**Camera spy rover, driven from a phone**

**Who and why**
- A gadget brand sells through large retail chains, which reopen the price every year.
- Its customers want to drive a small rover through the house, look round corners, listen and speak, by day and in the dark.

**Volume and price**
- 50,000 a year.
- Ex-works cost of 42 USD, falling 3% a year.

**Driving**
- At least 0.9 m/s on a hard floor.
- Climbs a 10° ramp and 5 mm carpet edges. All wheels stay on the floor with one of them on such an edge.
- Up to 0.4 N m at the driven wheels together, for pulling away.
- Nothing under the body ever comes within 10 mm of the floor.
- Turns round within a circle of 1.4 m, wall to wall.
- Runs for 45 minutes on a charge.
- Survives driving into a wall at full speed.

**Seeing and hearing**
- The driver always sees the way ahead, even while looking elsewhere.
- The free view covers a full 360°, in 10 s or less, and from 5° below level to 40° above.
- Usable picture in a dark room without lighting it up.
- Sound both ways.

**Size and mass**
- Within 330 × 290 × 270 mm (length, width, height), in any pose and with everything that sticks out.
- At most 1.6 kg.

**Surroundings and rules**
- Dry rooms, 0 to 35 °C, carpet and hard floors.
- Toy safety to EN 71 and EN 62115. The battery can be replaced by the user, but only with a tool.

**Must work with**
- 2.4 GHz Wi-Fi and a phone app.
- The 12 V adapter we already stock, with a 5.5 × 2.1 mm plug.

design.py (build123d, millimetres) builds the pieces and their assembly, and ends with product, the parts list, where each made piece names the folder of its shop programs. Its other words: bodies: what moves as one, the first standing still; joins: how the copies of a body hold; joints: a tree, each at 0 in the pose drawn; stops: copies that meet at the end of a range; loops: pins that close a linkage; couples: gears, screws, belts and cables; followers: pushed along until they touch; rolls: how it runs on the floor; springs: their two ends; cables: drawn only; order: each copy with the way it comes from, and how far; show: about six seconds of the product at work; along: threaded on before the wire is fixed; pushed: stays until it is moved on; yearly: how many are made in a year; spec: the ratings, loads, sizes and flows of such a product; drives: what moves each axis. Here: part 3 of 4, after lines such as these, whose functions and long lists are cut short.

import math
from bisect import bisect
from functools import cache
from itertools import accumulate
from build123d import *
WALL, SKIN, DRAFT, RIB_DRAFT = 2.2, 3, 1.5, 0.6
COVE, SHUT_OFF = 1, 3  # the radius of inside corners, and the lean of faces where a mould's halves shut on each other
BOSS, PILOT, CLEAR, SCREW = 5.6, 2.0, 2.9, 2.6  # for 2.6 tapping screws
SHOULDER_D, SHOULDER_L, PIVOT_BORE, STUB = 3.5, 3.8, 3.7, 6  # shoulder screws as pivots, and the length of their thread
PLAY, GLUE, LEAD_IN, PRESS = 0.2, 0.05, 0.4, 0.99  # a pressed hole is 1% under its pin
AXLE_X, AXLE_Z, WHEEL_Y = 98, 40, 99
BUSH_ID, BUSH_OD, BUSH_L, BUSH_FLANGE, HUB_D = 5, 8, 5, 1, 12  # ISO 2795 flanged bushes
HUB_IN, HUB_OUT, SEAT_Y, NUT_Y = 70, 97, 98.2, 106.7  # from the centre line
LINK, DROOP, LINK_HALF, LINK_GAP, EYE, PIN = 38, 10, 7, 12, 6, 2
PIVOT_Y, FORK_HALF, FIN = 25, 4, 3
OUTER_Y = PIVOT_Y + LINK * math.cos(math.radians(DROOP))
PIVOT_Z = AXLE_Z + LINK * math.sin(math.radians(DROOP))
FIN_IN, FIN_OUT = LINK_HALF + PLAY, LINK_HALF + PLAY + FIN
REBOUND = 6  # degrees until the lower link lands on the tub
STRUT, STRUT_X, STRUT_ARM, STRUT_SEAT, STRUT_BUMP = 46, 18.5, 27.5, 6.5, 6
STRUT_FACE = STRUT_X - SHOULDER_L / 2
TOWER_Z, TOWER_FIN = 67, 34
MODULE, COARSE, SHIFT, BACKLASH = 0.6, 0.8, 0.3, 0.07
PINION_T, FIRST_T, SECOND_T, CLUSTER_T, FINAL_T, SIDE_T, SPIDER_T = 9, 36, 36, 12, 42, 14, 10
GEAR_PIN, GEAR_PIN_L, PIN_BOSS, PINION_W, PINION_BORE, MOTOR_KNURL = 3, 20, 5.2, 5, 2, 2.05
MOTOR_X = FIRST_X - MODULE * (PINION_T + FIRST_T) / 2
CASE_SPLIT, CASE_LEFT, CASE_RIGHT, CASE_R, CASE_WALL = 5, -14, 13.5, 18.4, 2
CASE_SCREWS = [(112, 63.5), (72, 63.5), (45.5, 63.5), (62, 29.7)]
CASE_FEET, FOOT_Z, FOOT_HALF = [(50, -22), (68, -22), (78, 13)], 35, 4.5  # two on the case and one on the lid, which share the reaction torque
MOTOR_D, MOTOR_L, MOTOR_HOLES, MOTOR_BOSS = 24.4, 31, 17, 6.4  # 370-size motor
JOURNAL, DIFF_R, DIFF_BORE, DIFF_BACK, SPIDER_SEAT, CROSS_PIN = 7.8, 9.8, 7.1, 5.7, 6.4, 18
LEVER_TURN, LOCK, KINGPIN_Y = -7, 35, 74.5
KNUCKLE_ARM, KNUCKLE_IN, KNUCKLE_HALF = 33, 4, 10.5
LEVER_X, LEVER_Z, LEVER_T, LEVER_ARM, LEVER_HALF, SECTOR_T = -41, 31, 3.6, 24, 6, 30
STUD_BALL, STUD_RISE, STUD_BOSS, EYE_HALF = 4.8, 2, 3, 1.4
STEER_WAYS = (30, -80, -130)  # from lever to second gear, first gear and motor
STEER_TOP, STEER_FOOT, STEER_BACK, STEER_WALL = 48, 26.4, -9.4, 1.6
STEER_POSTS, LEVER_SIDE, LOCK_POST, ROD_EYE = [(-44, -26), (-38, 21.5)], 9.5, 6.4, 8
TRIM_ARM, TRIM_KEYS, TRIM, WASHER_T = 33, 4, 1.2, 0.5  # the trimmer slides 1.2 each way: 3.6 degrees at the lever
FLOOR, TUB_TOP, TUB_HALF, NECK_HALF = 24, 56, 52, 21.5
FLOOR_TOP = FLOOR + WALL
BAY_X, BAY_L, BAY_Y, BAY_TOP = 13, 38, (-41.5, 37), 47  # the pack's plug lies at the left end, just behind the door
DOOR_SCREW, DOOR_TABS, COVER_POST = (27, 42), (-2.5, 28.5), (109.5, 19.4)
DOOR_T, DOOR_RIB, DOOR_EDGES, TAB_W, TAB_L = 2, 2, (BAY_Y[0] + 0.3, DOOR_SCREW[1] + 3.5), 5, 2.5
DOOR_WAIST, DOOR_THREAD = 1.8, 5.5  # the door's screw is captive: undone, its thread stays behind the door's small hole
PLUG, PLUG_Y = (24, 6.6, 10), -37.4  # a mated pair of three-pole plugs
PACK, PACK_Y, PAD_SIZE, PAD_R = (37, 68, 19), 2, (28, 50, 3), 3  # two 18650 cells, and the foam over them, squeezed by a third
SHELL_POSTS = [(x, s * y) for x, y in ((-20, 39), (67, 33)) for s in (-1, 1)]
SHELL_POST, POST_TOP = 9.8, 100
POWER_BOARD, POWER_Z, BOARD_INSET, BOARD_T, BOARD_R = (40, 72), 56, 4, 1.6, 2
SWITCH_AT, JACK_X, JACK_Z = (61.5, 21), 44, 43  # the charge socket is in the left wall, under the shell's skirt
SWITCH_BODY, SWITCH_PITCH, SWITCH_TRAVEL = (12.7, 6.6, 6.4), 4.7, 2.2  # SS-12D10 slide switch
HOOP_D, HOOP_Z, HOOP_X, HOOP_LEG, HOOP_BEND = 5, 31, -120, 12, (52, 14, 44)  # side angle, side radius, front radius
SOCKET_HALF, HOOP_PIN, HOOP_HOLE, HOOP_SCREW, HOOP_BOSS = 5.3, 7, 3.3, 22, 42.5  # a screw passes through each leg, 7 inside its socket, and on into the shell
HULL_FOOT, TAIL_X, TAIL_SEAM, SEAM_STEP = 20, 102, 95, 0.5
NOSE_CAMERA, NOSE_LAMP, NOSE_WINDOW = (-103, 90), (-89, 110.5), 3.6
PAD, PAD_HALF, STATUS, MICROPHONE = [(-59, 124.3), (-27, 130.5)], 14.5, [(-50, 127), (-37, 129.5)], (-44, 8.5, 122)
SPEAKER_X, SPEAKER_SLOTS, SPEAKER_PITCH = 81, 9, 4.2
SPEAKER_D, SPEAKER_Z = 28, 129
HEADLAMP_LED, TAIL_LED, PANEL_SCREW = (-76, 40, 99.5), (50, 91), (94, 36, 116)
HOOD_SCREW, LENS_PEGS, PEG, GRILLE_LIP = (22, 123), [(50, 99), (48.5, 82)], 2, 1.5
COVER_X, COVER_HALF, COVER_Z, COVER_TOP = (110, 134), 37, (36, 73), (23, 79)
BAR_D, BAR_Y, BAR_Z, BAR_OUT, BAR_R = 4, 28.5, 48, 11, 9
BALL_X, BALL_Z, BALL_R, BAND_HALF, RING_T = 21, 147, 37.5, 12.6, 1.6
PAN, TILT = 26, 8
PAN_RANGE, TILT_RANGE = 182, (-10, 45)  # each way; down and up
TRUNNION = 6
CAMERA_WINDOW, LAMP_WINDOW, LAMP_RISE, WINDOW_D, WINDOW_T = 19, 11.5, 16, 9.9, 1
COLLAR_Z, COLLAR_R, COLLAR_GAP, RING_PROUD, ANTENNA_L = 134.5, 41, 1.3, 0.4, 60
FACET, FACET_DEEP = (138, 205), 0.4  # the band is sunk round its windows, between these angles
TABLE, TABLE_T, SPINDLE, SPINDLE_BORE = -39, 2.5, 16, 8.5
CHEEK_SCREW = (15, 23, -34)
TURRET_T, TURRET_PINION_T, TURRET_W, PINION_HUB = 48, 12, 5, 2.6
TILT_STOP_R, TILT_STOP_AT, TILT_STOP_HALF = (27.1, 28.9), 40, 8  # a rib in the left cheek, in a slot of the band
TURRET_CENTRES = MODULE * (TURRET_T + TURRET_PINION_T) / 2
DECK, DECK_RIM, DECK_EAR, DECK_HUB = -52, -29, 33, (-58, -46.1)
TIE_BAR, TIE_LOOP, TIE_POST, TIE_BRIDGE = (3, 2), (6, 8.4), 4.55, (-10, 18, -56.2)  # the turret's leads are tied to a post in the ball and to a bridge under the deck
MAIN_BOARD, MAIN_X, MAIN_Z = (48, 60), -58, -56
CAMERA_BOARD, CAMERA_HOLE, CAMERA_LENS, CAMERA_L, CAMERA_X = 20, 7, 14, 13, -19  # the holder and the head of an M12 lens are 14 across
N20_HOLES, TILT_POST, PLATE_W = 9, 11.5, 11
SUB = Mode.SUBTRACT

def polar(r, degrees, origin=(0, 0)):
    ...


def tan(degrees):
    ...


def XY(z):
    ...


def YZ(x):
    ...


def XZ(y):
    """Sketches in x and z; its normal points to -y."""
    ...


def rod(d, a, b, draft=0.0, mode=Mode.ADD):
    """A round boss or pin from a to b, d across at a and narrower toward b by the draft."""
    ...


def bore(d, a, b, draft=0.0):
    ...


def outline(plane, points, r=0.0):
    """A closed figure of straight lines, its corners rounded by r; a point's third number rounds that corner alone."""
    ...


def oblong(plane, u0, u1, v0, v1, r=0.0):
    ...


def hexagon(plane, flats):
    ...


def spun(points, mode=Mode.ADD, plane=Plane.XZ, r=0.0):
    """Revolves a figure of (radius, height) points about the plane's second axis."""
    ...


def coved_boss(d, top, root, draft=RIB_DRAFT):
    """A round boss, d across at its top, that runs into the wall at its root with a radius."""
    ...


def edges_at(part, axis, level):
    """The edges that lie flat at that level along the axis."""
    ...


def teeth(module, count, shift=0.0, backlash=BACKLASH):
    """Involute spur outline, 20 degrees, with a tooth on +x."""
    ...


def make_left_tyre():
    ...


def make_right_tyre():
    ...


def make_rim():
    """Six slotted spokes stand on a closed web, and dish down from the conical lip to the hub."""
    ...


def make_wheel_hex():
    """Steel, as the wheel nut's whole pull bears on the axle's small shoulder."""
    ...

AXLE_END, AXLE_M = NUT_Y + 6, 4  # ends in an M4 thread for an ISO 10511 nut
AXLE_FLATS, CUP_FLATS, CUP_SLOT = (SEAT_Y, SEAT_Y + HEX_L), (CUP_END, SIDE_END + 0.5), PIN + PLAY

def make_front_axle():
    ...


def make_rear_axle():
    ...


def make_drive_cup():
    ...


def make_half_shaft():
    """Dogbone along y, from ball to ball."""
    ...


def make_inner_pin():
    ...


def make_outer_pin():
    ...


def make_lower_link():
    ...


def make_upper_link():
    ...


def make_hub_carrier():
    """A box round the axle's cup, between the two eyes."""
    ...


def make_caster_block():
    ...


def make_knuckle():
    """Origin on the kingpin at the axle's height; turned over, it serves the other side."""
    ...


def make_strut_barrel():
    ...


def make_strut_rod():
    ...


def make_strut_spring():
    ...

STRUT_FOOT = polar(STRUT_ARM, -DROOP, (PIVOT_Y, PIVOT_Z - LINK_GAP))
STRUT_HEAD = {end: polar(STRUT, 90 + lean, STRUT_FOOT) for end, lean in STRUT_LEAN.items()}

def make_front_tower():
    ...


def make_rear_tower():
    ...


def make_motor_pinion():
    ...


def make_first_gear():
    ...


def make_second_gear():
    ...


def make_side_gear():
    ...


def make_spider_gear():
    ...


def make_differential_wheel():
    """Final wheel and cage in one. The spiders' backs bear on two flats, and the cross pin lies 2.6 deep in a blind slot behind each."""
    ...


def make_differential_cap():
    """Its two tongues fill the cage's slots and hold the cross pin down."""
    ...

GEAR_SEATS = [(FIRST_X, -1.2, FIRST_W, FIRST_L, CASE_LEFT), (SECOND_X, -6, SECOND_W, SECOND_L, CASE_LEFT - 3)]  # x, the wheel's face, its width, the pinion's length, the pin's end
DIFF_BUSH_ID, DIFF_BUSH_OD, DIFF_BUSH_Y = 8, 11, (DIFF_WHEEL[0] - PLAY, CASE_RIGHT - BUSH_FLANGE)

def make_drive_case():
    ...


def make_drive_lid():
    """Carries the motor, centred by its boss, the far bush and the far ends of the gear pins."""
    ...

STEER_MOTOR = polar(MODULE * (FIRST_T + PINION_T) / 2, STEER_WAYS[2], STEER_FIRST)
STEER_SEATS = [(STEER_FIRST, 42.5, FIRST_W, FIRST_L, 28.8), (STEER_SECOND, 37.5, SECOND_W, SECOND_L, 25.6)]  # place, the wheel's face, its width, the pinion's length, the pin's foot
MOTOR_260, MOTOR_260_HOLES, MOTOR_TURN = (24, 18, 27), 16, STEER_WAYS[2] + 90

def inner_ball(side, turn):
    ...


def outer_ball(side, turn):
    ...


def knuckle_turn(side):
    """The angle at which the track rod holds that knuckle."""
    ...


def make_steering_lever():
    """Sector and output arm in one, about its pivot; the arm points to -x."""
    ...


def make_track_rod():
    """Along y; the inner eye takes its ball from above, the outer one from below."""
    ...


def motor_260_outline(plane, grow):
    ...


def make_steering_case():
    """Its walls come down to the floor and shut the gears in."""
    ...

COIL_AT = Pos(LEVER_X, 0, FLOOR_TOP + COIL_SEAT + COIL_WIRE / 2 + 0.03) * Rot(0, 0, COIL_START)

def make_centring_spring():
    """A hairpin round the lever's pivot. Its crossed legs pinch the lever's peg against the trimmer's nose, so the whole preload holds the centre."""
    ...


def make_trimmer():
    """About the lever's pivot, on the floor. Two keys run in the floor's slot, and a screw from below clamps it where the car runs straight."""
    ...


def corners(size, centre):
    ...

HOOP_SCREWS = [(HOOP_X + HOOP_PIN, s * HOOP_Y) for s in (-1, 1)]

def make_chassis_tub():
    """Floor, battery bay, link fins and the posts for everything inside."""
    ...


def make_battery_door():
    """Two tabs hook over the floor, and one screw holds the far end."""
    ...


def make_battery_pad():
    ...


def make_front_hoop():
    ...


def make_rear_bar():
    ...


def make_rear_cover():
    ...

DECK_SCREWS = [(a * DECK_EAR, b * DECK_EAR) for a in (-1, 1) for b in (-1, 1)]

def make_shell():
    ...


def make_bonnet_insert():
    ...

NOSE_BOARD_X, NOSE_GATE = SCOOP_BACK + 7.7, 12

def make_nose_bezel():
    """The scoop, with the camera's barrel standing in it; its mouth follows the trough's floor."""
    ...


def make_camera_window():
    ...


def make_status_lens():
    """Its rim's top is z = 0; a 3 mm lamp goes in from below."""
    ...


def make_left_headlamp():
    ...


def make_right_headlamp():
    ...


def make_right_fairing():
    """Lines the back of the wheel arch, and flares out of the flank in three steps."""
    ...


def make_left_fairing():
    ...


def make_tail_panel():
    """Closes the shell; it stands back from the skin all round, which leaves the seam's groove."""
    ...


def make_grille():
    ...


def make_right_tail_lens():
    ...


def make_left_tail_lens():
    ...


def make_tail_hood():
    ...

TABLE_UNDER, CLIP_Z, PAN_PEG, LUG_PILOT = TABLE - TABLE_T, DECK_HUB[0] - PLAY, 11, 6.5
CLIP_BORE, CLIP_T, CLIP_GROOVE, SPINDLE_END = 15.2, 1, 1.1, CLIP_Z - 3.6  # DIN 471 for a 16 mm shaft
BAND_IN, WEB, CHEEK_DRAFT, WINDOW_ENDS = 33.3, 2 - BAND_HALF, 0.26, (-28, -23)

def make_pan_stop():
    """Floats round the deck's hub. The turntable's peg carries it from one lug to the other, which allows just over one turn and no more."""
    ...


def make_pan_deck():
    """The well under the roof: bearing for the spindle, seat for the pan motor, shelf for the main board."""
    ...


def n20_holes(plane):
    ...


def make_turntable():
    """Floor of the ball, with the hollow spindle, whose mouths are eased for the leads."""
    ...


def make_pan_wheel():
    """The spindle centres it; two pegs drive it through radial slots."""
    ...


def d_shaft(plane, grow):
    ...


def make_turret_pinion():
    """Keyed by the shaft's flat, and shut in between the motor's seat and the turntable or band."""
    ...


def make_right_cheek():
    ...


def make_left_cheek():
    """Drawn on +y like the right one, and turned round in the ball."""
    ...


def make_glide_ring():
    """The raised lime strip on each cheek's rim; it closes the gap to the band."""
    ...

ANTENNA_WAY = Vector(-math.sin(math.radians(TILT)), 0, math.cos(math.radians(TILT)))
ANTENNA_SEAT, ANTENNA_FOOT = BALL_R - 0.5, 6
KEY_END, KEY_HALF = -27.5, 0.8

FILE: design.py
def lamp_key(gap=0.0):
    """Clocks the lamp's bezel, and stops it at the end of a blind keyway."""
    top = LAMP_RISE + LAMP_WINDOW / 2
    with BuildPart() as key:
        extrude(oblong(YZ(KEY_END + gap), -KEY_HALF - gap, KEY_HALF + gap, top - KEY_HALF, top + KEY_HALF + gap), -12)
    return key.part


def make_turret_band(drilled=True):
    """A cup open to +y, with the tilt wheel on its web and two rails for the camera's board."""
    edge, half = math.sqrt((BALL_R - PLAY) ** 2 - BAND_HALF ** 2), CAMERA_BOARD / 2
    with BuildPart() as band:
        with BuildSketch(Plane.XY):
            with BuildLine():
                rim = ThreePointArc((edge, -BAND_HALF), (BALL_R - PLAY, 0), (edge, BAND_HALF))
                Polyline(rim @ 1, (BAND_IN + 0.3, BAND_HALF), (BAND_IN, WEB), (0, WEB), (0, -BAND_HALF), rim @ 0)
            make_face()
        revolve(axis=Axis.Y)
        fillet(edges_at(band, Axis.Y, WEB), COVE)
        with BuildSketch(Plane.XY.rotated((0, -FACET[0], 0))):
            with BuildLine():
                floor = CenterArc((0, 0), BALL_R - PLAY - FACET_DEEP, -25, 50)
                Polyline(floor @ 1, floor @ 1 + (6, 0), floor @ 0 + (6, 0), floor @ 0)
            make_face()
        revolve(axis=Axis((0, 0, 0), (0, -1, 0)), revolution_arc=FACET[1] - FACET[0], mode=SUB)
        extrude(outline(XZ(BAND_HALF + 1), [polar(24, -108), polar(50, -113), polar(55, -72), polar(50, -34), polar(24, -40)]), 2 * BAND_HALF + 2, taper=1, mode=SUB)
        loft([XZ(WEB + TURRET_W * k) * teeth(MODULE, TURRET_T, -SHIFT, BACKLASH + 0.1 * k).scale(1 - 0.004 * k) for k in (0, 1)], ruled=True)
        spun([(0, WEB), (11.4, WEB, COVE), (11.5, WEB + TURRET_W), (0, WEB + TURRET_W)], SUB, Plane.XY)
        first, last = (TILT_STOP_AT + angle + s * TILT_STOP_HALF for angle, s in zip(TILT_RANGE, (-1, 1)))
        with BuildSketch(XZ(WEB)):
            add(outline(Plane.XY, [(0, 0), *(polar(60, angle) for angle in (first, (first + last) / 2, last))]))
            Circle(TILT_STOP_R[1] + 0.5, mode=Mode.INTERSECT)
            Circle(TILT_STOP_R[0] - 0.7, mode=SUB)
        extrude(amount=3, mode=SUB)
        coved_boss(9.2, (0, BAND_HALF, 0), (0, WEB, 0), 1)
        for s in (-1, 1):
            bore(TRUNNION + 0.25, (0, s * BAND_HALF, 0), (0, 0, 0), RIB_DRAFT)
            extrude(oblong(XZ(WEB), CAMERA_X - 1.9, CAMERA_X + BOARD_T + 1.9, s * (half - 1.3), s * (half + 2.2)), WEB - half, taper=RIB_DRAFT)
            extrude(oblong(XZ(half), CAMERA_X - 0.25, CAMERA_X + BOARD_T + 0.25, s * (half - 3), s * (half + 0.25)), 2 * half, taper=0.55, mode=SUB)
        bore(CAMERA_WINDOW + 2 * GLUE, (-40, 0, 0), (WINDOW_ENDS[0], 0, 0))
        bore(LAMP_WINDOW + 2 * GLUE, (-40, 0, LAMP_RISE), (WINDOW_ENDS[1], 0, LAMP_RISE))
        add(lamp_key(GLUE), mode=SUB)
        bore(12, ANTENNA_WAY * ANTENNA_SEAT, ANTENNA_WAY * 40)
        if drilled:
            bore(ANTENNA_FOOT + 2 * GLUE, ANTENNA_WAY * 30, ANTENNA_WAY * 40)
    return band.part


BEZEL_X, BEZEL_EDGE, BEZEL_SEAT, BEZEL_L = -36.6, 0.6, 3, 6.5
LAMP_BEZEL_X, LAMP_BEZEL_R = (-38, -28.6, -25.5), (LAMP_WINDOW / 2 + 0.04, LAMP_WINDOW / 2 - 0.07)  # mouth, throat and back; at mouth and back


def make_camera_bezel():
    """Its face is z = 0; the lens enters from behind and is located by it."""
    r, lens = CAMERA_WINDOW / 2, CAMERA_X - CAMERA_L - BEZEL_X - 0.1
    with BuildPart() as bezel:
        spun([(r - BEZEL_EDGE, 0), (r, -BEZEL_EDGE), (r - 0.07, -BEZEL_L), (CAMERA_LENS / 2 + 0.15, -BEZEL_L), (CAMERA_LENS / 2 + 0.1, -lens), (3.4, -lens),
              (3.4, -BEZEL_SEAT), (5, -BEZEL_SEAT), (5, -1.9), (6.8, -BEZEL_EDGE), (7.4, -BEZEL_EDGE), (7.7, 0)])
    return bezel.part


def make_lamp_bezel():
    """Follows the ball's face; the infrared lamp looks straight ahead from its funnel."""
    mouth, throat, back = LAMP_BEZEL_X
    with BuildPart() as bezel:
        spun([(LAMP_BEZEL_R[0], mouth), (LAMP_BEZEL_R[1], back), (2.57, back), (2.53, throat), (4.3, -32), (4.4, mouth)], plane=Plane((0, 0, LAMP_RISE), x_dir=(0, 0, 1), z_dir=(0, 1, 0)))
        add(lamp_key())
        Sphere(BALL_R - PLAY, mode=Mode.INTERSECT)
    return bezel.part


def make_motor_plate():
    with BuildPart() as plate:
        with BuildSketch():
            RectangleRounded(2 * TILT_POST + 7, PLATE_W, 3)
            with GridLocations(2 * TILT_POST, 0, 2, 1):
                Circle(CLEAR / 2, mode=SUB)
        extrude(amount=WALL)
        n20_holes(Plane.XY)
    return plate.part


def board(size):
    with BuildPart() as bare:
        with BuildSketch():
            RectangleRounded(*size, BOARD_R)
            with Locations(*corners(size, 0)):
                Circle(CLEAR / 2, mode=SUB)
        extrude(amount=BOARD_T)
    return bare.part


def make_power_board():
    return board(POWER_BOARD)


def make_main_board():
    return board(MAIN_BOARD)


# Bought parts, to their sizes

def turned(points):
    with BuildPart() as part:
        spun(points)
    return part.part


def pan_screw(d, length, head, height, point):
    with BuildPart() as screw:
        spun([(0, -length), (point[0] / 2, -length), (d / 2, point[1] - length), (d / 2, 0), (head / 2, 0), (head / 2, 0.55 * height), (0.33 * head, height), (0, height)])
        for turn in (0, 90):
            with Locations((0, 0, height)):
                Box(0.5 * head, 0.12 * head, height, rotation=(0, 0, turn), mode=SUB)
    return screw.part


def make_screw():
    return pan_screw(SCREW, 8, 4.9, 2.1, (0.5, 2.1))


def make_hoop_screw():
    return pan_screw(SCREW, HOOP_SCREW, 4.9, 2.1, (0.5, 2.1))


def make_door_screw():
    with BuildPart() as screw:
        add(pan_screw(SCREW, DOOR_T + 2 * DOOR_THREAD, 4.9, 2.1, (1.6, 1)))
        spun([(DOOR_WAIST / 2, 0), (SCREW, 0), (SCREW, -DOOR_T - DOOR_THREAD), (DOOR_WAIST / 2, -DOOR_T - DOOR_THREAD)], SUB)
    return screw.part


def make_motor_screw():
    return pan_screw(3, 5, 5.6, 2.4, (2.3, 0.4))


def make_steering_motor_screw():
    return pan_screw(2, 5, 4, 1.6, (1.5, 0.24))


def make_gear_motor_screw():
    return pan_screw(1.6, 4, 3.2, 1.3, (1.2, 0.2))


def make_shoulder_screw():
    """The shoulder's end bears on z = 0."""
    with BuildPart() as screw:
        spun([(0, -STUB), (0.8, -STUB), (SCREW / 2, 1 - STUB), (SCREW / 2, 0), (SHOULDER_D / 2, 0), (SHOULDER_D / 2, SHOULDER_L), (2.9, SHOULDER_L), (2.9, SHOULDER_L + 0.9), (2, SHOULDER_L + 1.6), (0, SHOULDER_L + 1.6)])
        for turn in (0, 90):
            with Locations((0, 0, SHOULDER_L + 1.6)):
                Box(2.8, 0.6, 2, rotation=(0, 0, turn), mode=SUB)
    return screw.part


def make_ball_stud():
    """The neck's end bears on z = 0."""
    with BuildPart() as stud:
        spun([(0, -STUB), (0.8, -STUB), (SCREW / 2, 1 - STUB), (SCREW / 2, 0), (1.55, 0), (1.55, STUD_RISE), (0, STUD_RISE)])
        with Locations((0, 0, STUD_RISE)):
            Sphere(STUD_BALL / 2)
        extrude(hexagon(XY(STUD_RISE + 0.5), 2), 2, mode=SUB)
    return stud.part


def flanged_bush(inside, outside, flange):
    """The flange's outer face is z = 0."""
    return turned([(inside / 2, 0), (flange / 2, 0), (flange / 2, BUSH_FLANGE), (outside / 2, BUSH_FLANGE), (outside / 2, BUSH_L - 0.3), (outside / 2 - 0.3, BUSH_L), (inside / 2, BUSH_L)])


def dowel(d, length):
    return turned([(0, 0), (0.4 * d, 0), (d / 2, 0.1 * d), (d / 2, length - 0.1 * d), (0.4 * d, length), (0, length)])


def make_wheel_nut():
    with BuildPart() as nut:
        extrude(hexagon(XY(0), 7), 3.2)
        spun([(0, 3.2), (3.3, 3.2), (2.8, 5), (0, 5)])
        bore(4, (0, 0, 0), (0, 0, 5))
    return nut.part


def make_jack_nut():
    with BuildPart() as nut:
        extrude(hexagon(XY(0), 10), 2)
        bore(8, (0, 0, 0), (0, 0, 2))
    return nut.part


def make_spindle_clip():
    """A circlip, with two eyes for the pliers."""
    with BuildPart() as clip:
        with BuildSketch():
            with Locations((-0.5, 0)):
                Circle(CLIP_BORE / 2 + 1.7)
            eyes = [polar(CLIP_BORE / 2 + 1.9, s * 15) for s in (-1, 1)]
            with Locations(*eyes):
                Circle(1.8)
                Circle(0.85, mode=SUB)
            Circle(CLIP_BORE / 2, mode=SUB)
            add(oblong(Plane.XY, 0, CLIP_BORE, -0.8, 0.8), mode=SUB)
        extrude(amount=CLIP_T)
    return clip.part


def make_cable_tie():
    """Drawn tight; the post's back is y = 0, and the leads lie toward -y."""
    wide, long = TIE_LOOP
    with BuildPart() as tie:
        with BuildSketch():
            add(oblong(Plane.XY, -wide / 2 - 0.8, wide / 2 + 0.8, -long - 0.8, 0.8, 2.2))
            add(oblong(Plane.XY, -2, 2, -long - 3, -long))
            add(oblong(Plane.XY, -wide / 2, wide / 2, -long, 0, 1.4), mode=SUB)
        extrude(amount=1.25, both=True)
    return tie.part


def make_battery_plug():
    with BuildPart() as pair:
        Box(*PLUG, align=(Align.CENTER, Align.CENTER, Align.MIN))
    return pair.part


def make_drive_motor():
    with BuildPart() as can:
        spun([(1.03, -8), (0, -8), (0, -MOTOR_L - 2), (4, -MOTOR_L - 2), (4, -MOTOR_L), (MOTOR_D / 2, -MOTOR_L), (MOTOR_D / 2, 0), (MOTOR_BOSS / 2, 0), (MOTOR_BOSS / 2, 1.7), (1.03, 1.7)])
        for s in (-1, 1):
            bore(3, (0, s * MOTOR_HOLES / 2, 0), (0, s * MOTOR_HOLES / 2, -3.5))
            extrude(oblong(XY(-MOTOR_L), -1, 1, s * 8.8, s * 9.2), -3)
    return can.part


def make_steering_motor():
    with BuildPart() as can:
        extrude(motor_260_outline(XY(0), 0), -MOTOR_260[2])
        fillet(edges_at(can, Axis.Z, 0), 0.8)
        rod(10, (0, 0, -MOTOR_260[2]), (0, 0, -MOTOR_260[2] - 2))
        rod(6, (0, 0, 0), (0, 0, 1.6))
        bore(2.06, (0, 0, -8), (0, 0, 2))
        for s in (-1, 1):
            bore(2, (s * MOTOR_260_HOLES / 2, 0, 0), (s * MOTOR_260_HOLES / 2, 0, -3.5))
    return can.part


def motor_shaft():
    return turned([(0, -7.9), (1, -7.9), (1, 3.8), (MOTOR_KNURL / 2, 4), (MOTOR_KNURL / 2, 9.3), (0.8, 9.5), (0, 9.5)])


def make_gear_motor():
    """N20 size: gearbox in front, motor behind."""
    with BuildPart() as case:
        extrude(oblong(XY(0), -6, 6, -5, 5), -9)
        with BuildSketch(XY(-9)):
            Circle(6)
            Rectangle(12, 10, mode=Mode.INTERSECT)
        extrude(amount=-15)
        rod(4, (0, 0, 0), (0, 0, 0.7))
        bore(3.06, (0, 0, -6), (0, 0, 1))
        for s in (-1, 1):
            bore(1.6, (s * N20_HOLES / 2, 0, 0), (s * N20_HOLES / 2, 0, -2.6))
    return case.part


def make_gear_motor_shaft():
    with BuildPart() as shaft:
        rod(3, (0, 0, -5.9), (0, 0, 2))
        extrude(d_shaft(XY(2), 0), 8)
    return shaft.part


def make_camera():
    """The board's front is z = 0, and the lens looks up."""
    with BuildPart() as module:
        extrude(oblong(XY(0), -CAMERA_BOARD / 2, CAMERA_BOARD / 2, -CAMERA_BOARD / 2, CAMERA_BOARD / 2, 1), -BOARD_T)
        spun([(0, 0), (CAMERA_LENS / 2, 0), (CAMERA_LENS / 2, CAMERA_L), (3.2, CAMERA_L), (2.4, CAMERA_L - 0.8), (0, CAMERA_L - 0.3)])
        extrude(oblong(XY(-BOARD_T), -3, 3, -4, 4), -2)
        for s in (-1, 1):
            bore(CLEAR, (s * CAMERA_HOLE, s * CAMERA_HOLE, 0), (s * CAMERA_HOLE, s * CAMERA_HOLE, -BOARD_T))
    return module.part


def led(d, height):
    with BuildPart() as lamp:
        spun([(0, 0), (d / 2 + 0.4, 0), (d / 2 + 0.4, 1), (d / 2, 1), (d / 2, height - d / 2), (0, height - d / 2)])
        with Locations((0, 0, height - d / 2)):
            Sphere(d / 2, arc_size1=0, align=None)
        for s in (-1, 1):
            extrude(oblong(XY(0), s * 1, s * 1.5, -0.25, 0.25), -4)
    return lamp.part


def make_antenna():
    with BuildPart() as whip:
        spun([(0, -5), (ANTENNA_FOOT / 2, -5), (ANTENNA_FOOT / 2, 0), (4.5, 0), (4.3, 10), (2.7, ANTENNA_L - 2), (0, ANTENNA_L - 2)])
        with Locations((0, 0, ANTENNA_L - 2)):
            Sphere(2.9)
    return whip.part


def make_battery_pack():
    with BuildPart() as pack:
        with BuildSketch(XZ(0)):
            SlotOverall(PACK[0], PACK[2])
        extrude(amount=PACK[1] / 2, both=True)
    return pack.part


def make_switch_body():
    with BuildPart() as body:
        Box(*SWITCH_BODY, align=(Align.CENTER, Align.CENTER, Align.MIN))
        extrude(oblong(XY(0), -1.5 - SWITCH_TRAVEL / 2, 1.5 + SWITCH_TRAVEL / 2, -1.55, 1.55), 2.1, mode=SUB)
        for x in (-SWITCH_PITCH, 0, SWITCH_PITCH):
            extrude(oblong(XY(SWITCH_BODY[2]), x - 0.25, x + 0.25, -0.8, 0.8), 3)
    return body.part


def make_switch_knob():
    with BuildPart() as knob:
        extrude(oblong(XY(2.05), -1.5, 1.5, -1.5, 1.5), -6.5)
    return knob.part


# Places of all copies

X, Y, Z = Vector(1, 0, 0), Vector(0, 1, 0), Vector(0, 0, 1)
SIDES = (-1, 1)
CORNERS = [(end, side) for end in SIDES for side in SIDES]  # front left, front right, rear left, rear right
FLIP = Rot(180, 0, 0)


def aim(origin, z, x=None):
    return Plane(origin, x_dir=x, z_dir=z).location


def meshed(angle, count, mate, way):
    """The angle of a wheel that meshes, in that direction, with one that stands at angle."""
    return way + 180 + 180 / mate - (angle - way) * count / mate


def pivot(end, side, level, along=0.0):
    """A point on the lower (-1) or upper (1) link."""
    y, z = polar(along, -DROOP, (PIVOT_Y, PIVOT_Z + level * LINK_GAP))
    return Vector(end * AXLE_X, side * y, z)


def link_place(end, side, level):
    return aim(pivot(end, side, level), (-end * X).cross(pivot(end, side, level, 1) - pivot(end, side, level)), -end * X)


def upright_place(end, side, y, turn=0.0):
    return Pos(end * AXLE_X, side * y, AXLE_Z) * Rot(0, 0, turn) * aim((0, 0, 0), side * Z, X)


def strut_ends(end, side, u=STRUT_X):
    return [Vector(end * (AXLE_X - u), side * y, z) for y, z in (STRUT_FOOT, STRUT_HEAD[end])]


def strut_way(end, side):
    foot_, head = strut_ends(end, side)
    return (head - foot_).normalized()

def fin_face(z, way):
    """A fin's drafted face, toward the link (-1) or away from it (1)."""
    return (FIN_OUT + 0.35 if way > 0 else FIN_IN - 0.1) - way * (z - FLOOR_TOP) * tan(0.52)


INNER_PINS = [aim(pivot(end, side, level) + end * fin_face(pivot(end, side, level).Z - 1.7, 1) * X, end * X, -side * Y) for end, side in CORNERS for level in SIDES]
OUTER_PINS = [aim(pivot(end, side, level, LINK) + end * (LINK_HALF + PLAY) * X, end * X, -side * Y) for end, side in CORNERS for level in SIDES]
KNUCKLES = [upright_place(-1, side, KINGPIN_Y, knuckle_turn(side)) for side in SIDES]
AXLES = [upright_place(end, side, KINGPIN_Y, knuckle_turn(side) if end < 0 else 0) * Pos(0, -KINGPIN_Y, 0) * Rot(-90, 0, 0) for end, side in CORNERS]
BALLS = [(inner_ball(side, LEVER_TURN), outer_ball(side, knuckle_turn(side))) for side in SIDES]
DIFF = Pos(AXLE_X, 0, PIVOT_Z) * Rot(-90, 0, 0)
LEVER = Pos(LEVER_X, 0, LEVER_Z) * Rot(0, 0, LEVER_TURN)
DECK_AT = Pos(BALL_X, 0, BALL_Z)
PANNED = DECK_AT * Rot(0, 0, PAN)
TILTED = PANNED * Rot(0, TILT, 0)


def train(angle, count, ways):
    """Angles of first gear, second gear and pinion."""
    second = meshed(angle, count, CLUSTER_T, ways[0])
    first = meshed(second, SECOND_T, CLUSTER_T, ways[1])
    return first, second, meshed(first, FIRST_T, PINION_T, ways[2])


DRIVE_ANGLES, STEER_ANGLES = train(0, FINAL_T, (180, 180, 180)), train(STEER_WAYS[0] + LEVER_TURN, SECTOR_T, STEER_WAYS)
DRIVE_GEARS = [Pos(x, face, PIVOT_Z) * Rot(-90, 0, 0) * Rot(0, 0, a) for (x, face, *_), a in zip(GEAR_SEATS + [(MOTOR_X, -2.2)], DRIVE_ANGLES)]
STEER_GEARS = [Pos(*at, face) * Rot(0, 0, a) for (at, face, *_), a in zip(STEER_SEATS + [(STEER_MOTOR, 41.2)], STEER_ANGLES)]
MOTORS = [Pos(MOTOR_X, CASE_SPLIT + CASE_WALL, PIVOT_Z) * Rot(90, 0, 0), Pos(*STEER_MOTOR, STEER_TOP + WALL) * Rot(0, 0, MOTOR_TURN) * FLIP]
GEAR_MOTORS = [DECK_AT * Pos(0, -TURRET_CENTRES, DECK), PANNED * aim((TURRET_CENTRES, 0, 0), -Y, Z)]
GEAR_SHAFTS = [GEAR_MOTORS[0] * Rot(0, 0, meshed(PAN, TURRET_T, TURRET_PINION_T, -90)), GEAR_MOTORS[1] * Rot(0, 0, meshed(-TILT, TURRET_T, TURRET_PINION_T, 0) - 90)]
CAMERAS = [aim((NOSE_BOARD_X, 0, NOSE_CAMERA[1]), -X, Z), TILTED * aim((CAMERA_X, 0, 0), -X, Z)]
TURRET_BEZEL = TILTED * aim((BEZEL_X, 0, 0), -X, Z)
LAMPS = ([aim((HEADLAMP_LED[0], s * (HEADLAMP_LED[1] - 1), HEADLAMP_LED[2]), s * Y, X) for s in SIDES]
         + [aim((TAIL_X - 1, s * TAIL_LED[0], TAIL_LED[1]), X, Y) for s in SIDES] + [aim((x, 0, top - 6.2), Z, Y) for x, top in STATUS])
NIGHT_LAMPS = [aim((NOSE_LAMP[0] + 10.2, 0, NOSE_LAMP[1]), -X, Y), TILTED * aim((LAMP_BEZEL_X[2] + 1, 0, LAMP_RISE), -X, Y)]
MAIN_AT = DECK_AT * Pos(MAIN_X, 0, MAIN_Z) * FLIP
POWER_AT = Pos(BAY_X, 0, POWER_Z)
JACK_AT = Pos(JACK_X, (TUB_TOP - JACK_Z) * tan(DRAFT) - TUB_HALF, JACK_Z) * Rot(90 + DRAFT, 0, 0)
TIES = [PANNED * Pos(0, TIE_POST + TIE_BAR[1], TABLE + 3), DECK_AT * aim(Vector(TIE_BRIDGE) + TIE_BAR[1] * Z, X, Y)]
PACK_AT = Pos(BAY_X, PACK_Y, FLOOR + DOOR_RIB + PACK[2] / 2)
SCREW_PLACES = {
    "drive lid": [aim((x, CASE_SPLIT + CASE_WALL, z), Y) for x, z in CASE_SCREWS],
    "drive feet": [Pos(*at, FOOT_Z + WALL) for at in CASE_FEET],
    "steering case": [Pos(*at, STEER_TOP + WALL) for at in STEER_POSTS],
    "front tower": [aim((fin_face(TOWER_Z - 2.4, -1) - AXLE_X, s * PIVOT_Y, TOWER_Z), -X) for s in SIDES],
    "rear tower": [aim((AXLE_X - fin_face(TOWER_Z - 2.4, -1), s * PIVOT_Y, TOWER_Z), X) for s in SIDES],
    "rear cover": [Pos(COVER_POST[0], s * COVER_POST[1], COVER_Z[1]) for s in SIDES],
    "power board": [POWER_AT * Pos(*at, BOARD_T) for at in corners(POWER_BOARD, 0)],
    "trimmer": [Pos(LEVER_X - TRIM_ARM, 0, FLOOR - WASHER_T) * FLIP],
    "shell": [Pos(*at, POST_TOP - WALL) * FLIP for at in SHELL_POSTS],
    "deck": [DECK_AT * Pos(*at, DECK_RIM - WALL) * FLIP for at in DECK_SCREWS],
    "main board": [MAIN_AT * Pos(*at, BOARD_T) for at in corners(MAIN_BOARD, 0)],
    "tail panel": [Pos(PANEL_SCREW[0], s * PANEL_SCREW[1], PANEL_SCREW[2] - WALL) * FLIP for s in SIDES],
    "hood": [aim((TAIL_X, s * HOOD_SCREW[0], HOOD_SCREW[1]), -X) for s in SIDES],
    "nose camera": [CAMERAS[0] * Pos(s * CAMERA_HOLE, s * CAMERA_HOLE, -BOARD_T) * FLIP for s in SIDES],
    "motor plate": [GEAR_MOTORS[1] * Pos(s * TILT_POST, 0, WALL) for s in SIDES],
    **{name: [PANNED * aim((a * CHEEK_SCREW[0], s * (CHEEK_SCREW[1] + WALL), CHEEK_SCREW[2]), s * Y) for a in SIDES] for name, s in (("left cheek", -1), ("right cheek", 1))},
}
PIVOT_SCREWS = ([aim(at, -end * X) for end, side in CORNERS for at in strut_ends(end, side, STRUT_FACE)]
                + [Pos(-AXLE_X, side * KINGPIN_Y, AXLE_Z) * aim(s * KNUCKLE_HALF * Z, s * Z) for side in SIDES for s in SIDES] + [LEVER * Pos(0, 0, -0.1)])

if __name__ == "__main__":
    rim, hub_hex, nut, screw, shoulder_screw, stud = make_rim(), make_wheel_hex(), make_wheel_nut(), make_screw(), make_shoulder_screw(), make_ball_stud()
    left_tyre, right_tyre, front_axle, rear_axle = make_left_tyre(), make_right_tyre(), make_front_axle(), make_rear_axle()
    lower_link, upper_link, inner_pin, outer_pin = make_lower_link(), make_upper_link(), make_inner_pin(), make_outer_pin()
    carrier, caster, knuckle, track_rod = make_hub_carrier(), make_caster_block(), make_knuckle(), make_track_rod()
    hoop_screw, steering_screw, tie = make_hoop_screw(), make_steering_motor_screw(), make_cable_tie()
    barrel, plunger, spring = make_strut_barrel(), make_strut_rod(), make_strut_spring()
    first, second, pinion, side_gear, spider = make_first_gear(), make_second_gear(), make_motor_pinion(), make_side_gear(), make_spider_gear()
    cup, half_shaft, gear_pin = make_drive_cup(), make_half_shaft(), dowel(GEAR_PIN, GEAR_PIN_L)
    axle_bush, diff_bush = flanged_bush(BUSH_ID, BUSH_OD, 11), flanged_bush(DIFF_BUSH_ID, DIFF_BUSH_OD, 13)
    gear_motor, gear_shaft, turret_pinion, small_screw, motor_screw = make_gear_motor(), make_gear_motor_shaft(), make_turret_pinion(), make_gear_motor_screw(), make_motor_screw()
    camera, window, ring, status_lens, lamp, night_lamp = make_camera(), make_camera_window(), make_glide_ring(), make_status_lens(), led(3, 5.2), led(5, 8.6)
    assembly = Compound(children=[
        Location() * make_chassis_tub(),  # Chassis tub-1
        Location() * make_battery_door(),  # Battery door-1
        Pos(*DOOR_SCREW, FLOOR - DOOR_T) * FLIP * make_door_screw(),  # Door screw-1
        PACK_AT * make_battery_pack(),  # Battery pack-1
        Pos(BAY_X, PLUG_Y, FLOOR) * make_battery_plug(),  # Battery plug-1
        Pos(BAY_X, 0, BAY_TOP - PAD_SIZE[2]) * make_battery_pad(),  # Battery pad-1
        Pos(*SWITCH_AT, FLOOR_TOP) * make_switch_body(),  # Switch body-1
        Pos(*SWITCH_AT, FLOOR_TOP) * Pos(SWITCH_TRAVEL / 2, 0, 0) * make_switch_knob(),  # Switch knob-1
        JACK_AT * turned([(0, -13), (3.25, -13), (3.25, -8), (4, -8), (4, 0), (5, 0), (5, 2), (2.9, 2), (2.9, -7), (1, -7), (1, 1), (0, 1)]),  # Charge socket-1
        JACK_AT * Pos(0, 0, -WALL) * FLIP * make_jack_nut(),  # Socket nut-1
        POWER_AT * make_power_board(),  # Power board-1
        Pos(HOOP_X, 0, HOOP_Z) * make_front_hoop(),  # Front hoop-1
        *[Pos(*at, FLOOR_TOP) * FLIP * hoop_screw for at in HOOP_SCREWS],  # Hoop screw
        Location() * make_rear_cover(),  # Rear cover-1
        Pos(COVER_X[1], 0, BAR_Z) * make_rear_bar(),  # Rear bar-1
        Pos(FIN_OUT - AXLE_X, 0, 0) * make_front_tower(),  # Front tower-1
        Pos(AXLE_X - FIN_OUT, 0, 0) * Rot(0, 0, 180) * make_rear_tower(),  # Rear tower-1
        *[link_place(*corner, -1) * lower_link for corner in CORNERS],  # Lower link
        *[link_place(*corner, 1) * upper_link for corner in CORNERS],  # Upper link
        *[place * inner_pin for place in INNER_PINS],  # Inner pin
        *[place * outer_pin for place in OUTER_PINS],  # Outer pin
        *[upright_place(-1, side, OUTER_Y) * caster for side in SIDES],  # Caster block
        *[upright_place(1, side, OUTER_Y) * carrier for side in SIDES],  # Hub carrier
        *[place * knuckle for place in KNUCKLES],  # Knuckle
        *[aim(strut_ends(*corner)[0], strut_way(*corner), X) * plunger for corner in CORNERS],  # Strut rod
        *[aim(strut_ends(*corner)[1], -strut_way(*corner), X) * barrel for corner in CORNERS],  # Strut barrel
        *[aim(strut_ends(*corner)[0] + STRUT_SEAT * strut_way(*corner), strut_way(*corner), X) * spring for corner in CORNERS],  # Strut spring
        *[place * shoulder_screw for place in PIVOT_SCREWS],  # Shoulder screw
        *[axle * place * axle_bush for axle in AXLES for place in (Pos(0, 0, HUB_IN - BUSH_FLANGE), Pos(0, 0, HUB_OUT + BUSH_FLANGE) * FLIP)],  # Axle bush
        *[axle * front_axle for axle in AXLES[:2]],  # Front axle
        *[axle * rear_axle for axle in AXLES[2:]],  # Rear axle
        *[axle * Pos(0, 0, SEAT_Y) * hub_hex for axle in AXLES],  # Wheel hex
        *[axle * Pos(0, 0, WHEEL_Y) * rim for axle in AXLES],  # Rim
        *[axle * Pos(0, 0, WHEEL_Y) * left_tyre for axle in AXLES[::2]],  # Left tyre
        *[axle * Pos(0, 0, WHEEL_Y) * right_tyre for axle in AXLES[1::2]],  # Right tyre
        *[axle * Pos(0, 0, NUT_Y) * nut for axle in AXLES],  # Wheel nut
        Location() * make_drive_case(),  # Drive case-1
        Location() * make_drive_lid(),  # Drive lid-1
        MOTORS[0] * make_drive_motor(),  # Drive motor-1
        MOTORS[0] * motor_shaft(),  # Drive motor shaft-1
        *[MOTORS[0] * Pos(0, s * MOTOR_HOLES / 2, CASE_WALL) * motor_screw for s in SIDES],  # Motor screw
        *[gears[0] * first for gears in (DRIVE_GEARS, STEER_GEARS)],  # First gear
        *[gears[1] * second for gears in (DRIVE_GEARS, STEER_GEARS)],  # Second gear
        *[gears[2] * pinion for gears in (DRIVE_GEARS, STEER_GEARS)],  # Motor pinion
        *[place * gear_pin for place in [aim((x, end, PIVOT_Z), Y) for x, *_, end in GEAR_SEATS] + [Pos(*at, end) for at, *_, end in STEER_SEATS]],  # Gear pin
        DIFF * make_differential_wheel(),  # Differential wheel-1
        DIFF * make_differential_cap(),  # Differential cap-1
        DIFF * aim((-CROSS_PIN / 2, 0, 0), X) * dowel(PIN, CROSS_PIN),  # Cross pin-1
        *[DIFF * aim((0, 0, 0), s * Z, X) * side_gear for s in SIDES],  # Side gear
        *[DIFF * aim((0, 0, 0), s * X, Z) * Rot(0, 0, 180 / SPIDER_T) * spider for s in SIDES],  # Spider gear
        *[DIFF * Pos(0, 0, y) * aim((0, 0, 0), s * Z, X) * diff_bush for s, y in zip(SIDES, DIFF_BUSH_Y)],  # Differential bush
        *[DIFF * aim((0, 0, 0), s * Z, X) * cup for s in SIDES],  # Drive cup
        *[Pos(0, 0, LINK_GAP) * link_place(1, side, -1) * half_shaft for side in SIDES],  # Half shaft
        LEVER * make_steering_lever(),  # Steering lever-1
        Location() * make_steering_case(),  # Steering case-1
        MOTORS[1] * make_steering_motor(),  # Steering motor-1
        MOTORS[1] * motor_shaft(),  # Steering motor shaft-1
        *[place * stud for inner, outer in BALLS for place in (Pos(inner - STUD_RISE * Z), Pos(outer + STUD_RISE * Z) * FLIP)],  # Ball stud
        *[aim(inner, (outer - inner).cross(Z).cross(outer - inner), (outer - inner).cross(Z)) * track_rod for inner, outer in BALLS],  # Track rod
        COIL_AT * make_centring_spring(),  # Centring spring-1
        Pos(LEVER_X, 0, FLOOR_TOP) * make_trimmer(),  # Trimmer-1
        Pos(LEVER_X - TRIM_ARM, 0, FLOOR - WASHER_T) * turned([(1.35, 0), (3, 0), (3, WASHER_T), (1.35, WASHER_T)]),  # Washer-1
        *[MOTORS[1] * Pos(s * MOTOR_260_HOLES / 2, 0, WALL) * steering_screw for s in SIDES],  # Steering motor screw
        Location() * make_shell(),  # Shell-1
        Location() * make_bonnet_insert(),  # Bonnet insert-1
        Location() * make_nose_bezel(),  # Nose bezel-1
        *[Pos(x, 0, top) * status_lens for x, top in STATUS],  # Status lens
        Pos(MICROPHONE) * turned([(0, 0), (3, 0), (3, 2.7), (0, 2.7)]),  # Microphone-1
        Pos(SPEAKER_X, 0, SPEAKER_Z) * turned([(0, -1), (12, -1), (12.5, 0), (SPEAKER_D / 2, 0), (SPEAKER_D / 2, -2.2), (8, -3.4), (8, -5.5), (0, -5.5)]),  # Speaker-1
        Location() * make_left_headlamp(),  # Left headlamp-1
        Location() * make_right_headlamp(),  # Right headlamp-1
        Location() * make_left_fairing(),  # Left fairing-1
        Location() * make_right_fairing(),  # Right fairing-1
        Location() * make_tail_panel(),  # Tail panel-1
        Location() * make_tail_hood(),  # Tail hood-1
        Location() * make_grille(),  # Grille-1
        Location() * make_left_tail_lens(),  # Left tail lens-1
        Location() * make_right_tail_lens(),  # Right tail lens-1
        *[place * lamp for place in LAMPS],  # Lamp
        *[place * night_lamp for place in NIGHT_LAMPS],  # Infrared lamp
        *[place * camera for place in CAMERAS],  # Camera
        *[place * window for place in (aim((NOSE_CAMERA[0] + NOSE_WINDOW, 0, NOSE_CAMERA[1]), -X), TURRET_BEZEL * Pos(0, 0, -BEZEL_SEAT))],  # Camera window
        DECK_AT * make_pan_deck(),  # Pan deck-1
        DECK_AT * Pos(0, 0, DECK + WALL + 0.03) * make_pan_stop(),  # Pan stop-1
        MAIN_AT * make_main_board(),  # Main board-1
        *[place * gear_motor for place in GEAR_MOTORS],  # Gear motor
        *[place * gear_shaft for place in GEAR_SHAFTS],  # Gear motor shaft
        *[place * Pos(0, 0, 5) * turret_pinion for place in GEAR_SHAFTS],  # Turret pinion
        *[place * Pos(s * N20_HOLES / 2, 0, WALL) * small_screw for place in GEAR_MOTORS for s in SIDES],  # Gear motor screw
        GEAR_MOTORS[1] * make_motor_plate(),  # Motor plate-1
        PANNED * make_turntable(),  # Turntable-1
        PANNED * Pos(0, 0, TABLE_UNDER) * make_pan_wheel(),  # Pan wheel-1
        DECK_AT * Pos(0, 0, CLIP_Z - CLIP_GROOVE + 0.03) * make_spindle_clip(),  # Spindle clip-1
        *[place * tie for place in TIES],  # Cable tie
        PANNED * Rot(0, 0, 180) * make_left_cheek(),  # Left cheek-1
        PANNED * make_right_cheek(),  # Right cheek-1
        *[PANNED * Rot(0, 0, turn) * ring for turn in (180, 0)],  # Glide ring
        TILTED * make_turret_band(),  # Turret band-1
        TURRET_BEZEL * make_camera_bezel(),  # Camera bezel-1
        TILTED * make_lamp_bezel(),  # Lamp bezel-1
        TILTED * aim(ANTENNA_WAY * ANTENNA_SEAT, ANTENNA_WAY) * make_antenna(),  # Antenna-1
        *[place * screw for places in SCREW_PLACES.values() for place in places],  # Screw
    ])


def made(material, finish, *names, **words):
    return {name: {"folder": name.lower().replace(" ", "_"), "material": material, "finish": finish, **words} for name in names}


def bought(what, finish, material, grams, **words):
    return {"bought": what, "finish": finish, "material": material, "grams": grams, **words}


def thread(male, d, pitch, a, b):
    return {"male": male, "d": d, "pitch": pitch, "from": list(a), "to": list(b)}


def xyz(point):
    return [round(v, 4) for v in point]


def on(place, *point):
    return xyz((place * Pos(*point)).position)


def axis_of(place, way=Z):
    return xyz((place * Pos(way)).position - place.position)


def copies(name, *numbers):
    return [f"{name}-{n}" for n in numbers]


def screws(group):
    groups = list(SCREW_PLACES)
    before = sum(len(SCREW_PLACES[g]) for g in groups[:groups.index(group)])
    return copies("Screw", *range(before + 1, before + len(SCREW_PLACES[group]) + 1))


def joint(name, on_body, at, axis, kind="hinge", **words):
    return {"name": name, "type": kind, "on": on_body, "moves": name, "at": xyz(at), "axis": xyz(axis), **words}


def loop(first_body, second_body, at, axis, **words):
    return {"between": [first_body, second_body], "at": xyz(at), "axis": xyz(axis), **words}


def couple(follows, drive, ratio, *between):
    return {"follows": follows, "drive": drive, "ratio": ratio, "between": list(between)}


def put(what, way=None, travel=20, **words):
    return {"put": [what] if isinstance(what, str) else what, **({"from": xyz(way), "travel": travel} if way is not None else {}), **words}


def group(name, *steps):
    return {"group": name, "steps": list(steps)}


def bump(end):
    """Degrees that the lower link rises until its strut closes on the shoulder."""
    angle = 0.0
    for _ in range(30):
        angle += math.dist(polar(STRUT_ARM, angle - DROOP, (PIVOT_Y, PIVOT_Z - LINK_GAP)), STRUT_HEAD[end]) - STRUT + STRUT_BUMP
    return round(angle, 2)


GLOSS, BLACK, WHITE, LIME = "#0b0b0d plastic", "#1c1c1e plastic", "#ece9e0 plastic", "#b9d430"
TAPPED = [thread(True, SCREW, -1.1, (0, 0, 0), (0, 0, -STUB))]
AXLE_THREAD = [thread(True, AXLE_M, 0.7, (0, 0, AXLE_END), (0, 0, AXLE_FLATS[1] + 1))]
DRIVE_MOTOR, STEER_MOTOR_NAME = "brushed DC motor, 370 size, 7.4 V, 10000 rpm, 6 mN m, knurled shaft, with 100 nF suppressor", "brushed DC motor, 260 size, 7.4 V, 6000 rpm, 9 ohm, 4.7 mN m at 0.42 A continuous, two M2 holes, knurled shaft, with 100 nF suppressor"
GEAR_MOTOR = "N20 gear motor, 12 V, 100 rpm, 1:150"  # 60 rpm on the pack; a hand turns it back at 0.2 N m on the ball, which the teeth bear
SWITCH = "slide switch SS-12D10, SPDT, 3 A"
PIECES = {
    **made("ABS", GLOSS, "Shell", "Tail hood", "Left fairing", "Right fairing", "Left cheek", "Right cheek", "Turret band"),
    **made("ABS", "#34363a plastic", "Bonnet insert", "Nose bezel", "Camera bezel", "Lamp bezel"),
    **made("ABS", BLACK, "Chassis tub", "Battery door", "Tail panel", "Rim", "Drive case", "Drive lid", "Steering case", "Pan deck", "Turntable", "Motor plate", "Trimmer"),
    **made("ABS", "#85878b plastic", "Rear cover"), **made("ABS", "chrome", "Grille"), **made("ABS", LIME + " plastic", "Glide ring"),
    **made("PC", "#dbe632 plastic", "Left headlamp", "Right headlamp"), **made("PC", "#bdf2d2 plastic", "Left tail lens", "Right tail lens", "Status lens"), **made("PC", "clear", "Camera window"),
    **made("PA6-GF30", BLACK, "Lower link", "Upper link", "Caster block", "Hub carrier", "Knuckle", "Front tower", "Rear tower", "Half shaft", "Strut rod"),
    **made("acetal (POM)", BLACK, "Strut barrel", "Track rod"),
    **made("acetal (POM)", WHITE, "First gear", "Differential wheel", "Differential cap", "Steering lever", "Pan wheel", "Pan stop"),
    **made("PA6", "#e3dcc4 plastic", "Second gear", "Turret pinion"), **made("zinc", "zinc", "Side gear", "Spider gear"), **made("sintered steel", "steel", "Wheel hex"),
    **made("TPE", "#2a2b2d rubber", "Left tyre", "Right tyre"), **made("foam", "black foam", "Battery pad"), **made("brass C360", "brass", "Motor pinion"),
    **made("cold-heading steel C10C", "zinc steel", "Inner pin", "Outer pin", "Drive cup"), **made("cold-heading steel C10C", "zinc steel", "Front axle", "Rear axle", threads=AXLE_THREAD),
    **made("mild steel S235", "chrome", "Front hoop", "Rear bar"),
    **made("spring steel", LIME + " paint", "Strut spring"), **made("spring steel", "steel", "Centring spring"),
    **made("FR4", "green", "Power board", "Main board"),
    "Screw": {"bought": "TAPPING 2.6x8"}, "Hoop screw": {"bought": f"TAPPING 2.6x{HOOP_SCREW}"}, "Washer": {"bought": "ISO7089 M2.5"},
    "Motor screw": {"bought": "ISO7045 M3x5"}, "Steering motor screw": {"bought": "ISO7045 M2x5"}, "Gear motor screw": {"bought": "ISO7045 M1.6x4"},  # these three go in with thread locker
    "Wheel nut": {"bought": "ISO10511 M4"}, "Gear pin": {"bought": "ISO2338 3x20"}, "Cross pin": {"bought": "ISO2338 2x18"},
    "Spindle clip": bought("DIN 471 circlip 16 x 1", "blackened steel", "spring steel", 0.7, flexible=True), "Cable tie": bought("cable tie 2.5 mm", WHITE, "PA6", 0.1),
    "Door screw": bought("captive tapping screw 2.6 x 13, waist 1.8", "zinc steel", "steel", 0.5, threads=[thread(True, SCREW, -1.1, (0, 0, -DOOR_T - DOOR_THREAD), (0, 0, -DOOR_T - 2 * DOOR_THREAD))]),
    "Battery plug": bought("wire-to-wire plug and socket, 3 poles, 3 mm pitch, keyed and latched, 5 A", BLACK, "plastic", 2),
    "Charge socket": {"bought": "JACK 5.5x2.1"}, "Lamp": {"bought": "LED 3"},
    "Socket nut": bought("panel nut M8 x 1", "nickel", "brass", 0.6, threads=[thread(False, 8, 1, (0, 0, 0), (0, 0, 2))]),
    "Shoulder screw": bought("tapping shoulder screw 2.6 x 6, shoulder 3.5 x 3.8", "zinc steel", "steel", 0.7, threads=TAPPED),
    "Ball stud": bought("ball-head screw 4.8, hexagon socket, tapping thread 2.6 x 6", "zinc steel", "steel", 0.6, threads=TAPPED),
    "Axle bush": bought("oiled sintered bronze flanged bush 5 x 8 x 5", "bronze", "bronze", 1.3),
    "Differential bush": bought("oiled sintered bronze flanged bush 8 x 11 x 5", "bronze", "bronze", 1.7),
    "Drive motor": bought(DRIVE_MOTOR, "zinc steel", "steel", 55, threads=[thread(False, 3, 0.5, (0, s * MOTOR_HOLES / 2, 0), (0, s * MOTOR_HOLES / 2, -3.5)) for s in SIDES]),
    "Drive motor shaft": bought(DRIVE_MOTOR, "steel", "steel", 0.4),
    "Steering motor": bought(STEER_MOTOR_NAME, "zinc steel", "steel", 30, threads=[thread(False, 2, 0.4, (s * MOTOR_260_HOLES / 2, 0, 0), (s * MOTOR_260_HOLES / 2, 0, -3.5)) for s in SIDES]),
    "Steering motor shaft": bought(STEER_MOTOR_NAME, "steel", "steel", 0.4),
    "Gear motor": bought(GEAR_MOTOR, "brass", "steel", 9, threads=[thread(False, 1.6, 0.35, (s * N20_HOLES / 2, 0, 0), (s * N20_HOLES / 2, 0, -2.6)) for s in SIDES]),
    "Gear motor shaft": bought(GEAR_MOTOR, "steel", "steel", 1),
    "Battery pack": bought("lithium-ion battery pack 7.4 V 2.2 Ah, 2 x 18650, with protection, balancing and 10k thermistor", "#2456a8 plastic", "plastic", 100),
    "Switch body": bought(SWITCH, "zinc steel", "steel", 1.2), "Switch knob": bought(SWITCH, BLACK, "plastic", 0.1),
    "Camera": bought("USB camera module 640 x 480, H.264, M12 lens, 5 V 0.6 W", BLACK, "plastic", 7),
    "Infrared lamp": bought("infrared LED 5 mm, 850 nm, 1.5 V 50 mA", "clear", "plastic", 0.3),
    "Speaker": bought("speaker 28 mm, 8 ohm, 1 W", BLACK, "steel", 7), "Microphone": bought("electret microphone 6 x 2.7", "aluminium", "aluminium", 0.3),
    "Antenna": bought("2.4 GHz rubber antenna on a 6 mm ABS foot, with 1.13 mm coax", "#232325 rubber", "plastic", 5),
}

NAMES = ["front left", "front right", "rear left", "rear right"]
TYRES = ["Left tyre-1", "Right tyre-1", "Left tyre-2", "Right tyre-2"]
LEVEL = {f"{name} suspension": 0 for name in NAMES}
NEAR = 0.2
TILT_AXIS, GAZE = Vector(axis_of(PANNED, Y)), Vector(axis_of(TILTED, -X))
bodies, joins, joints, loops, stops, springs, strut_steps, corner_steps, wheel_steps = {"frame": ["Chassis tub-1"]}, [], [], [], [], [], [], [], []

joints += [joint("steering", "frame", LEVER.position, Z, range=[-LOCK - LEVER_TURN, LOCK - LEVER_TURN]), joint("drive", "frame", DIFF.position, Y)]
for k, (name, (end, side)) in enumerate(zip(NAMES, CORNERS)):
    n, pair, out = k + 1, k % 2 + 1, Vector(axis_of(AXLES[k]))
    lower, upper, hub, barrel_, rod_, wheel = (f"{name} {part}" for part in ("suspension", "upper link", "hub", "strut barrel", "strut rod", "wheel"))
    strut_foot, strut_head = strut_ends(end, side)
    way = strut_way(end, side)
    bushes, inner_pins, outer_pins, strut_screws = (copies(piece, 2 * n - 1, 2 * n) for piece in ("Axle bush", "Inner pin", "Outer pin", "Shoulder screw"))
    upright_, holder, shaft_ = (f"Caster block-{pair}", f"Knuckle-{pair}", f"Front axle-{pair}") if end < 0 else (f"Hub carrier-{pair}", f"Hub carrier-{pair}", f"Rear axle-{pair}")
    bodies |= {lower: [f"Lower link-{n}", strut_screws[0]], upper: [f"Upper link-{n}"], hub: [upright_, *outer_pins] + bushes * (end > 0),
               barrel_: [f"Strut barrel-{n}"], rod_: [f"Strut rod-{n}"], wheel: [shaft_, f"Wheel hex-{n}", f"Rim-{n}", TYRES[k], f"Wheel nut-{n}"]}
    joins += [[TYRES[k], f"Rim-{n}", "press"]] + [[bush, holder, "press"] for bush in bushes]
    joins += [[pin, seat, "press"] for pins, seat in ((inner_pins, "Chassis tub-1"), (outer_pins, upright_)) for pin in pins]
    joints += [joint(lower, "frame", pivot(end, side, -1), side * X, range=[-REBOUND, bump(end)], lifted=True), joint(hub, lower, pivot(end, side, -1, LINK), X), joint(upper, "frame", pivot(end, side, 1), X),
               joint(barrel_, "frame", strut_head, X), joint(rod_, barrel_, strut_foot, way, "slide")]
    loops += [loop(upper, hub, pivot(end, side, 1, LINK), X), loop(rod_, lower, strut_foot, X)]
    stops += [{"joint": lower, "at": -REBOUND, "between": [f"Lower link-{n}", "Chassis tub-1"]}, {"joint": lower, "at": bump(end), "between": [f"Strut rod-{n}", f"Strut barrel-{n}"]}]
    springs += [{"copy": f"Strut spring-{n}", "from": [rod_, xyz(strut_foot + STRUT_SEAT * way)], "to": [barrel_, xyz(strut_head - STRUT_SEAT * way)]}]
    hub_steps = [put(holder), put(bushes[0], -out, 8), put(bushes[1], out, 8), put(shaft_, -out, 45), put(f"Wheel hex-{n}", out, 16)]
    if end < 0:
        knuckle_, tie, kingpins = f"{name} knuckle", f"{name} track rod", copies("Shoulder screw", 7 + 2 * pair, 8 + 2 * pair)
        inner, outer = BALLS[k]
        bodies |= {knuckle_: [holder, *bushes, *kingpins, f"Ball stud-{2 * pair}"], tie: [f"Track rod-{pair}"]}
        joints += [joint(knuckle_, hub, KNUCKLES[k].position, Z), joint(tie, "steering", inner, (outer - inner).normalized(), "ball"), joint(wheel, knuckle_, on(AXLES[k], 0, 0, WHEEL_Y), side * out)]
        loops += [loop(tie, knuckle_, outer, Z, type="ball")]
        hub_steps += [put(upright_, -side * Y, 25), put(kingpins[0], -Z, 12), put(kingpins[1], Z, 12)]
        # The front struts are screwed to their tower and links on the bench, where a straight driver reaches them
        strut_steps += [put(f"Strut barrel-{n}", X, 10), put(strut_screws[1], X, 14), put(f"Strut spring-{n}", -way, 30), put(f"Strut rod-{n}", -way, 35), put(f"Lower link-{n}", -X, 10), put(strut_screws[0], X, 14)]
        corner_steps += [put(inner_pins[0], -X, 36)]
    else:
        gear_, bone = f"{name} side gear", f"{name} half shaft"
        inner, outer = (pivot(end, side, 0, along) for along in (0, LINK))
        bodies |= {gear_: [f"Side gear-{pair}", f"Drive cup-{pair}"], bone: [f"Half shaft-{pair}"]}
        joints += [joint(gear_, "drive", inner, Y), joint(bone, gear_, inner, (outer - inner).normalized(), "ball"), joint(wheel, hub, on(AXLES[k], 0, 0, WHEEL_Y), Y)]
        loops += [loop(cup_, bone, at, X, type="slot", along=xyz(Y)) for cup_, at in ((gear_, inner + NEAR * X), (wheel, outer + NEAR * X), (wheel, outer - NEAR * X))]
        corner_steps += [group(lower, put(f"Lower link-{n}"), put(f"Strut rod-{n}", -X, 10), put(strut_screws[0], -X, 14), put(f"Strut spring-{n}", way, 30), put(f"Strut barrel-{n}", way, 35)),
                         put("@" + lower, path=[[0, 0, 0.6], [0, side * 25, 0]]), put(inner_pins[0], X, 24), put(strut_screws[1], -X, 14)]
    corner_steps += [put(f"Upper link-{n}", side * Y, 15), put(inner_pins[1], end * X, 24), *[put(f"Half shaft-{pair}", side * Y, 10)] * (end > 0),
                     group(hub, *hub_steps), put("@" + hub, side * Y, 15), put(outer_pins, end * X, 17)]
    wheel_steps += [group(wheel, put(f"Rim-{n}"), put(TYRES[k], -out, 45)), put("@" + wheel, out, 35), put(f"Wheel nut-{n}", out, 20)]

bodies |= {
    "drive": ["Differential wheel-1", "Differential cap-1", "Cross pin-1"], "front spider": ["Spider gear-1"], "rear spider": ["Spider gear-2"],
    "drive second gear": ["Second gear-1"], "drive first gear": ["First gear-1"], "drive rotor": ["Drive motor shaft-1", "Motor pinion-1"],
    "steering": ["Steering lever-1", "Ball stud-1", "Ball stud-3"], "trim": ["Trimmer-1", "Washer-1", *screws("trimmer")], "steering second gear": ["Second gear-2"], "steering first gear": ["First gear-2"], "steering rotor": ["Steering motor shaft-1", "Motor pinion-2"],
    "pan": ["Turntable-1", "Pan wheel-1", "Spindle clip-1", "Cable tie-1", "Left cheek-1", "Right cheek-1", "Glide ring-1", "Glide ring-2", "Motor plate-1", "Gear motor-2", "Gear motor screw-3", "Gear motor screw-4",
            *screws("motor plate"), *screws("left cheek"), *screws("right cheek")],
    "tilt": ["Turret band-1", "Camera-2", "Camera bezel-1", "Camera window-2", "Lamp bezel-1", "Infrared lamp-2", "Antenna-1"],
    "pan pinion": ["Gear motor shaft-1", "Turret pinion-1"], "tilt pinion": ["Gear motor shaft-2", "Turret pinion-2"], "pan stop": ["Pan stop-1"], "switch": ["Switch knob-1"],
}
joints += [joint(name, "drive", DIFF.position, s * X) for name, s in (("front spider", -1), ("rear spider", 1))]
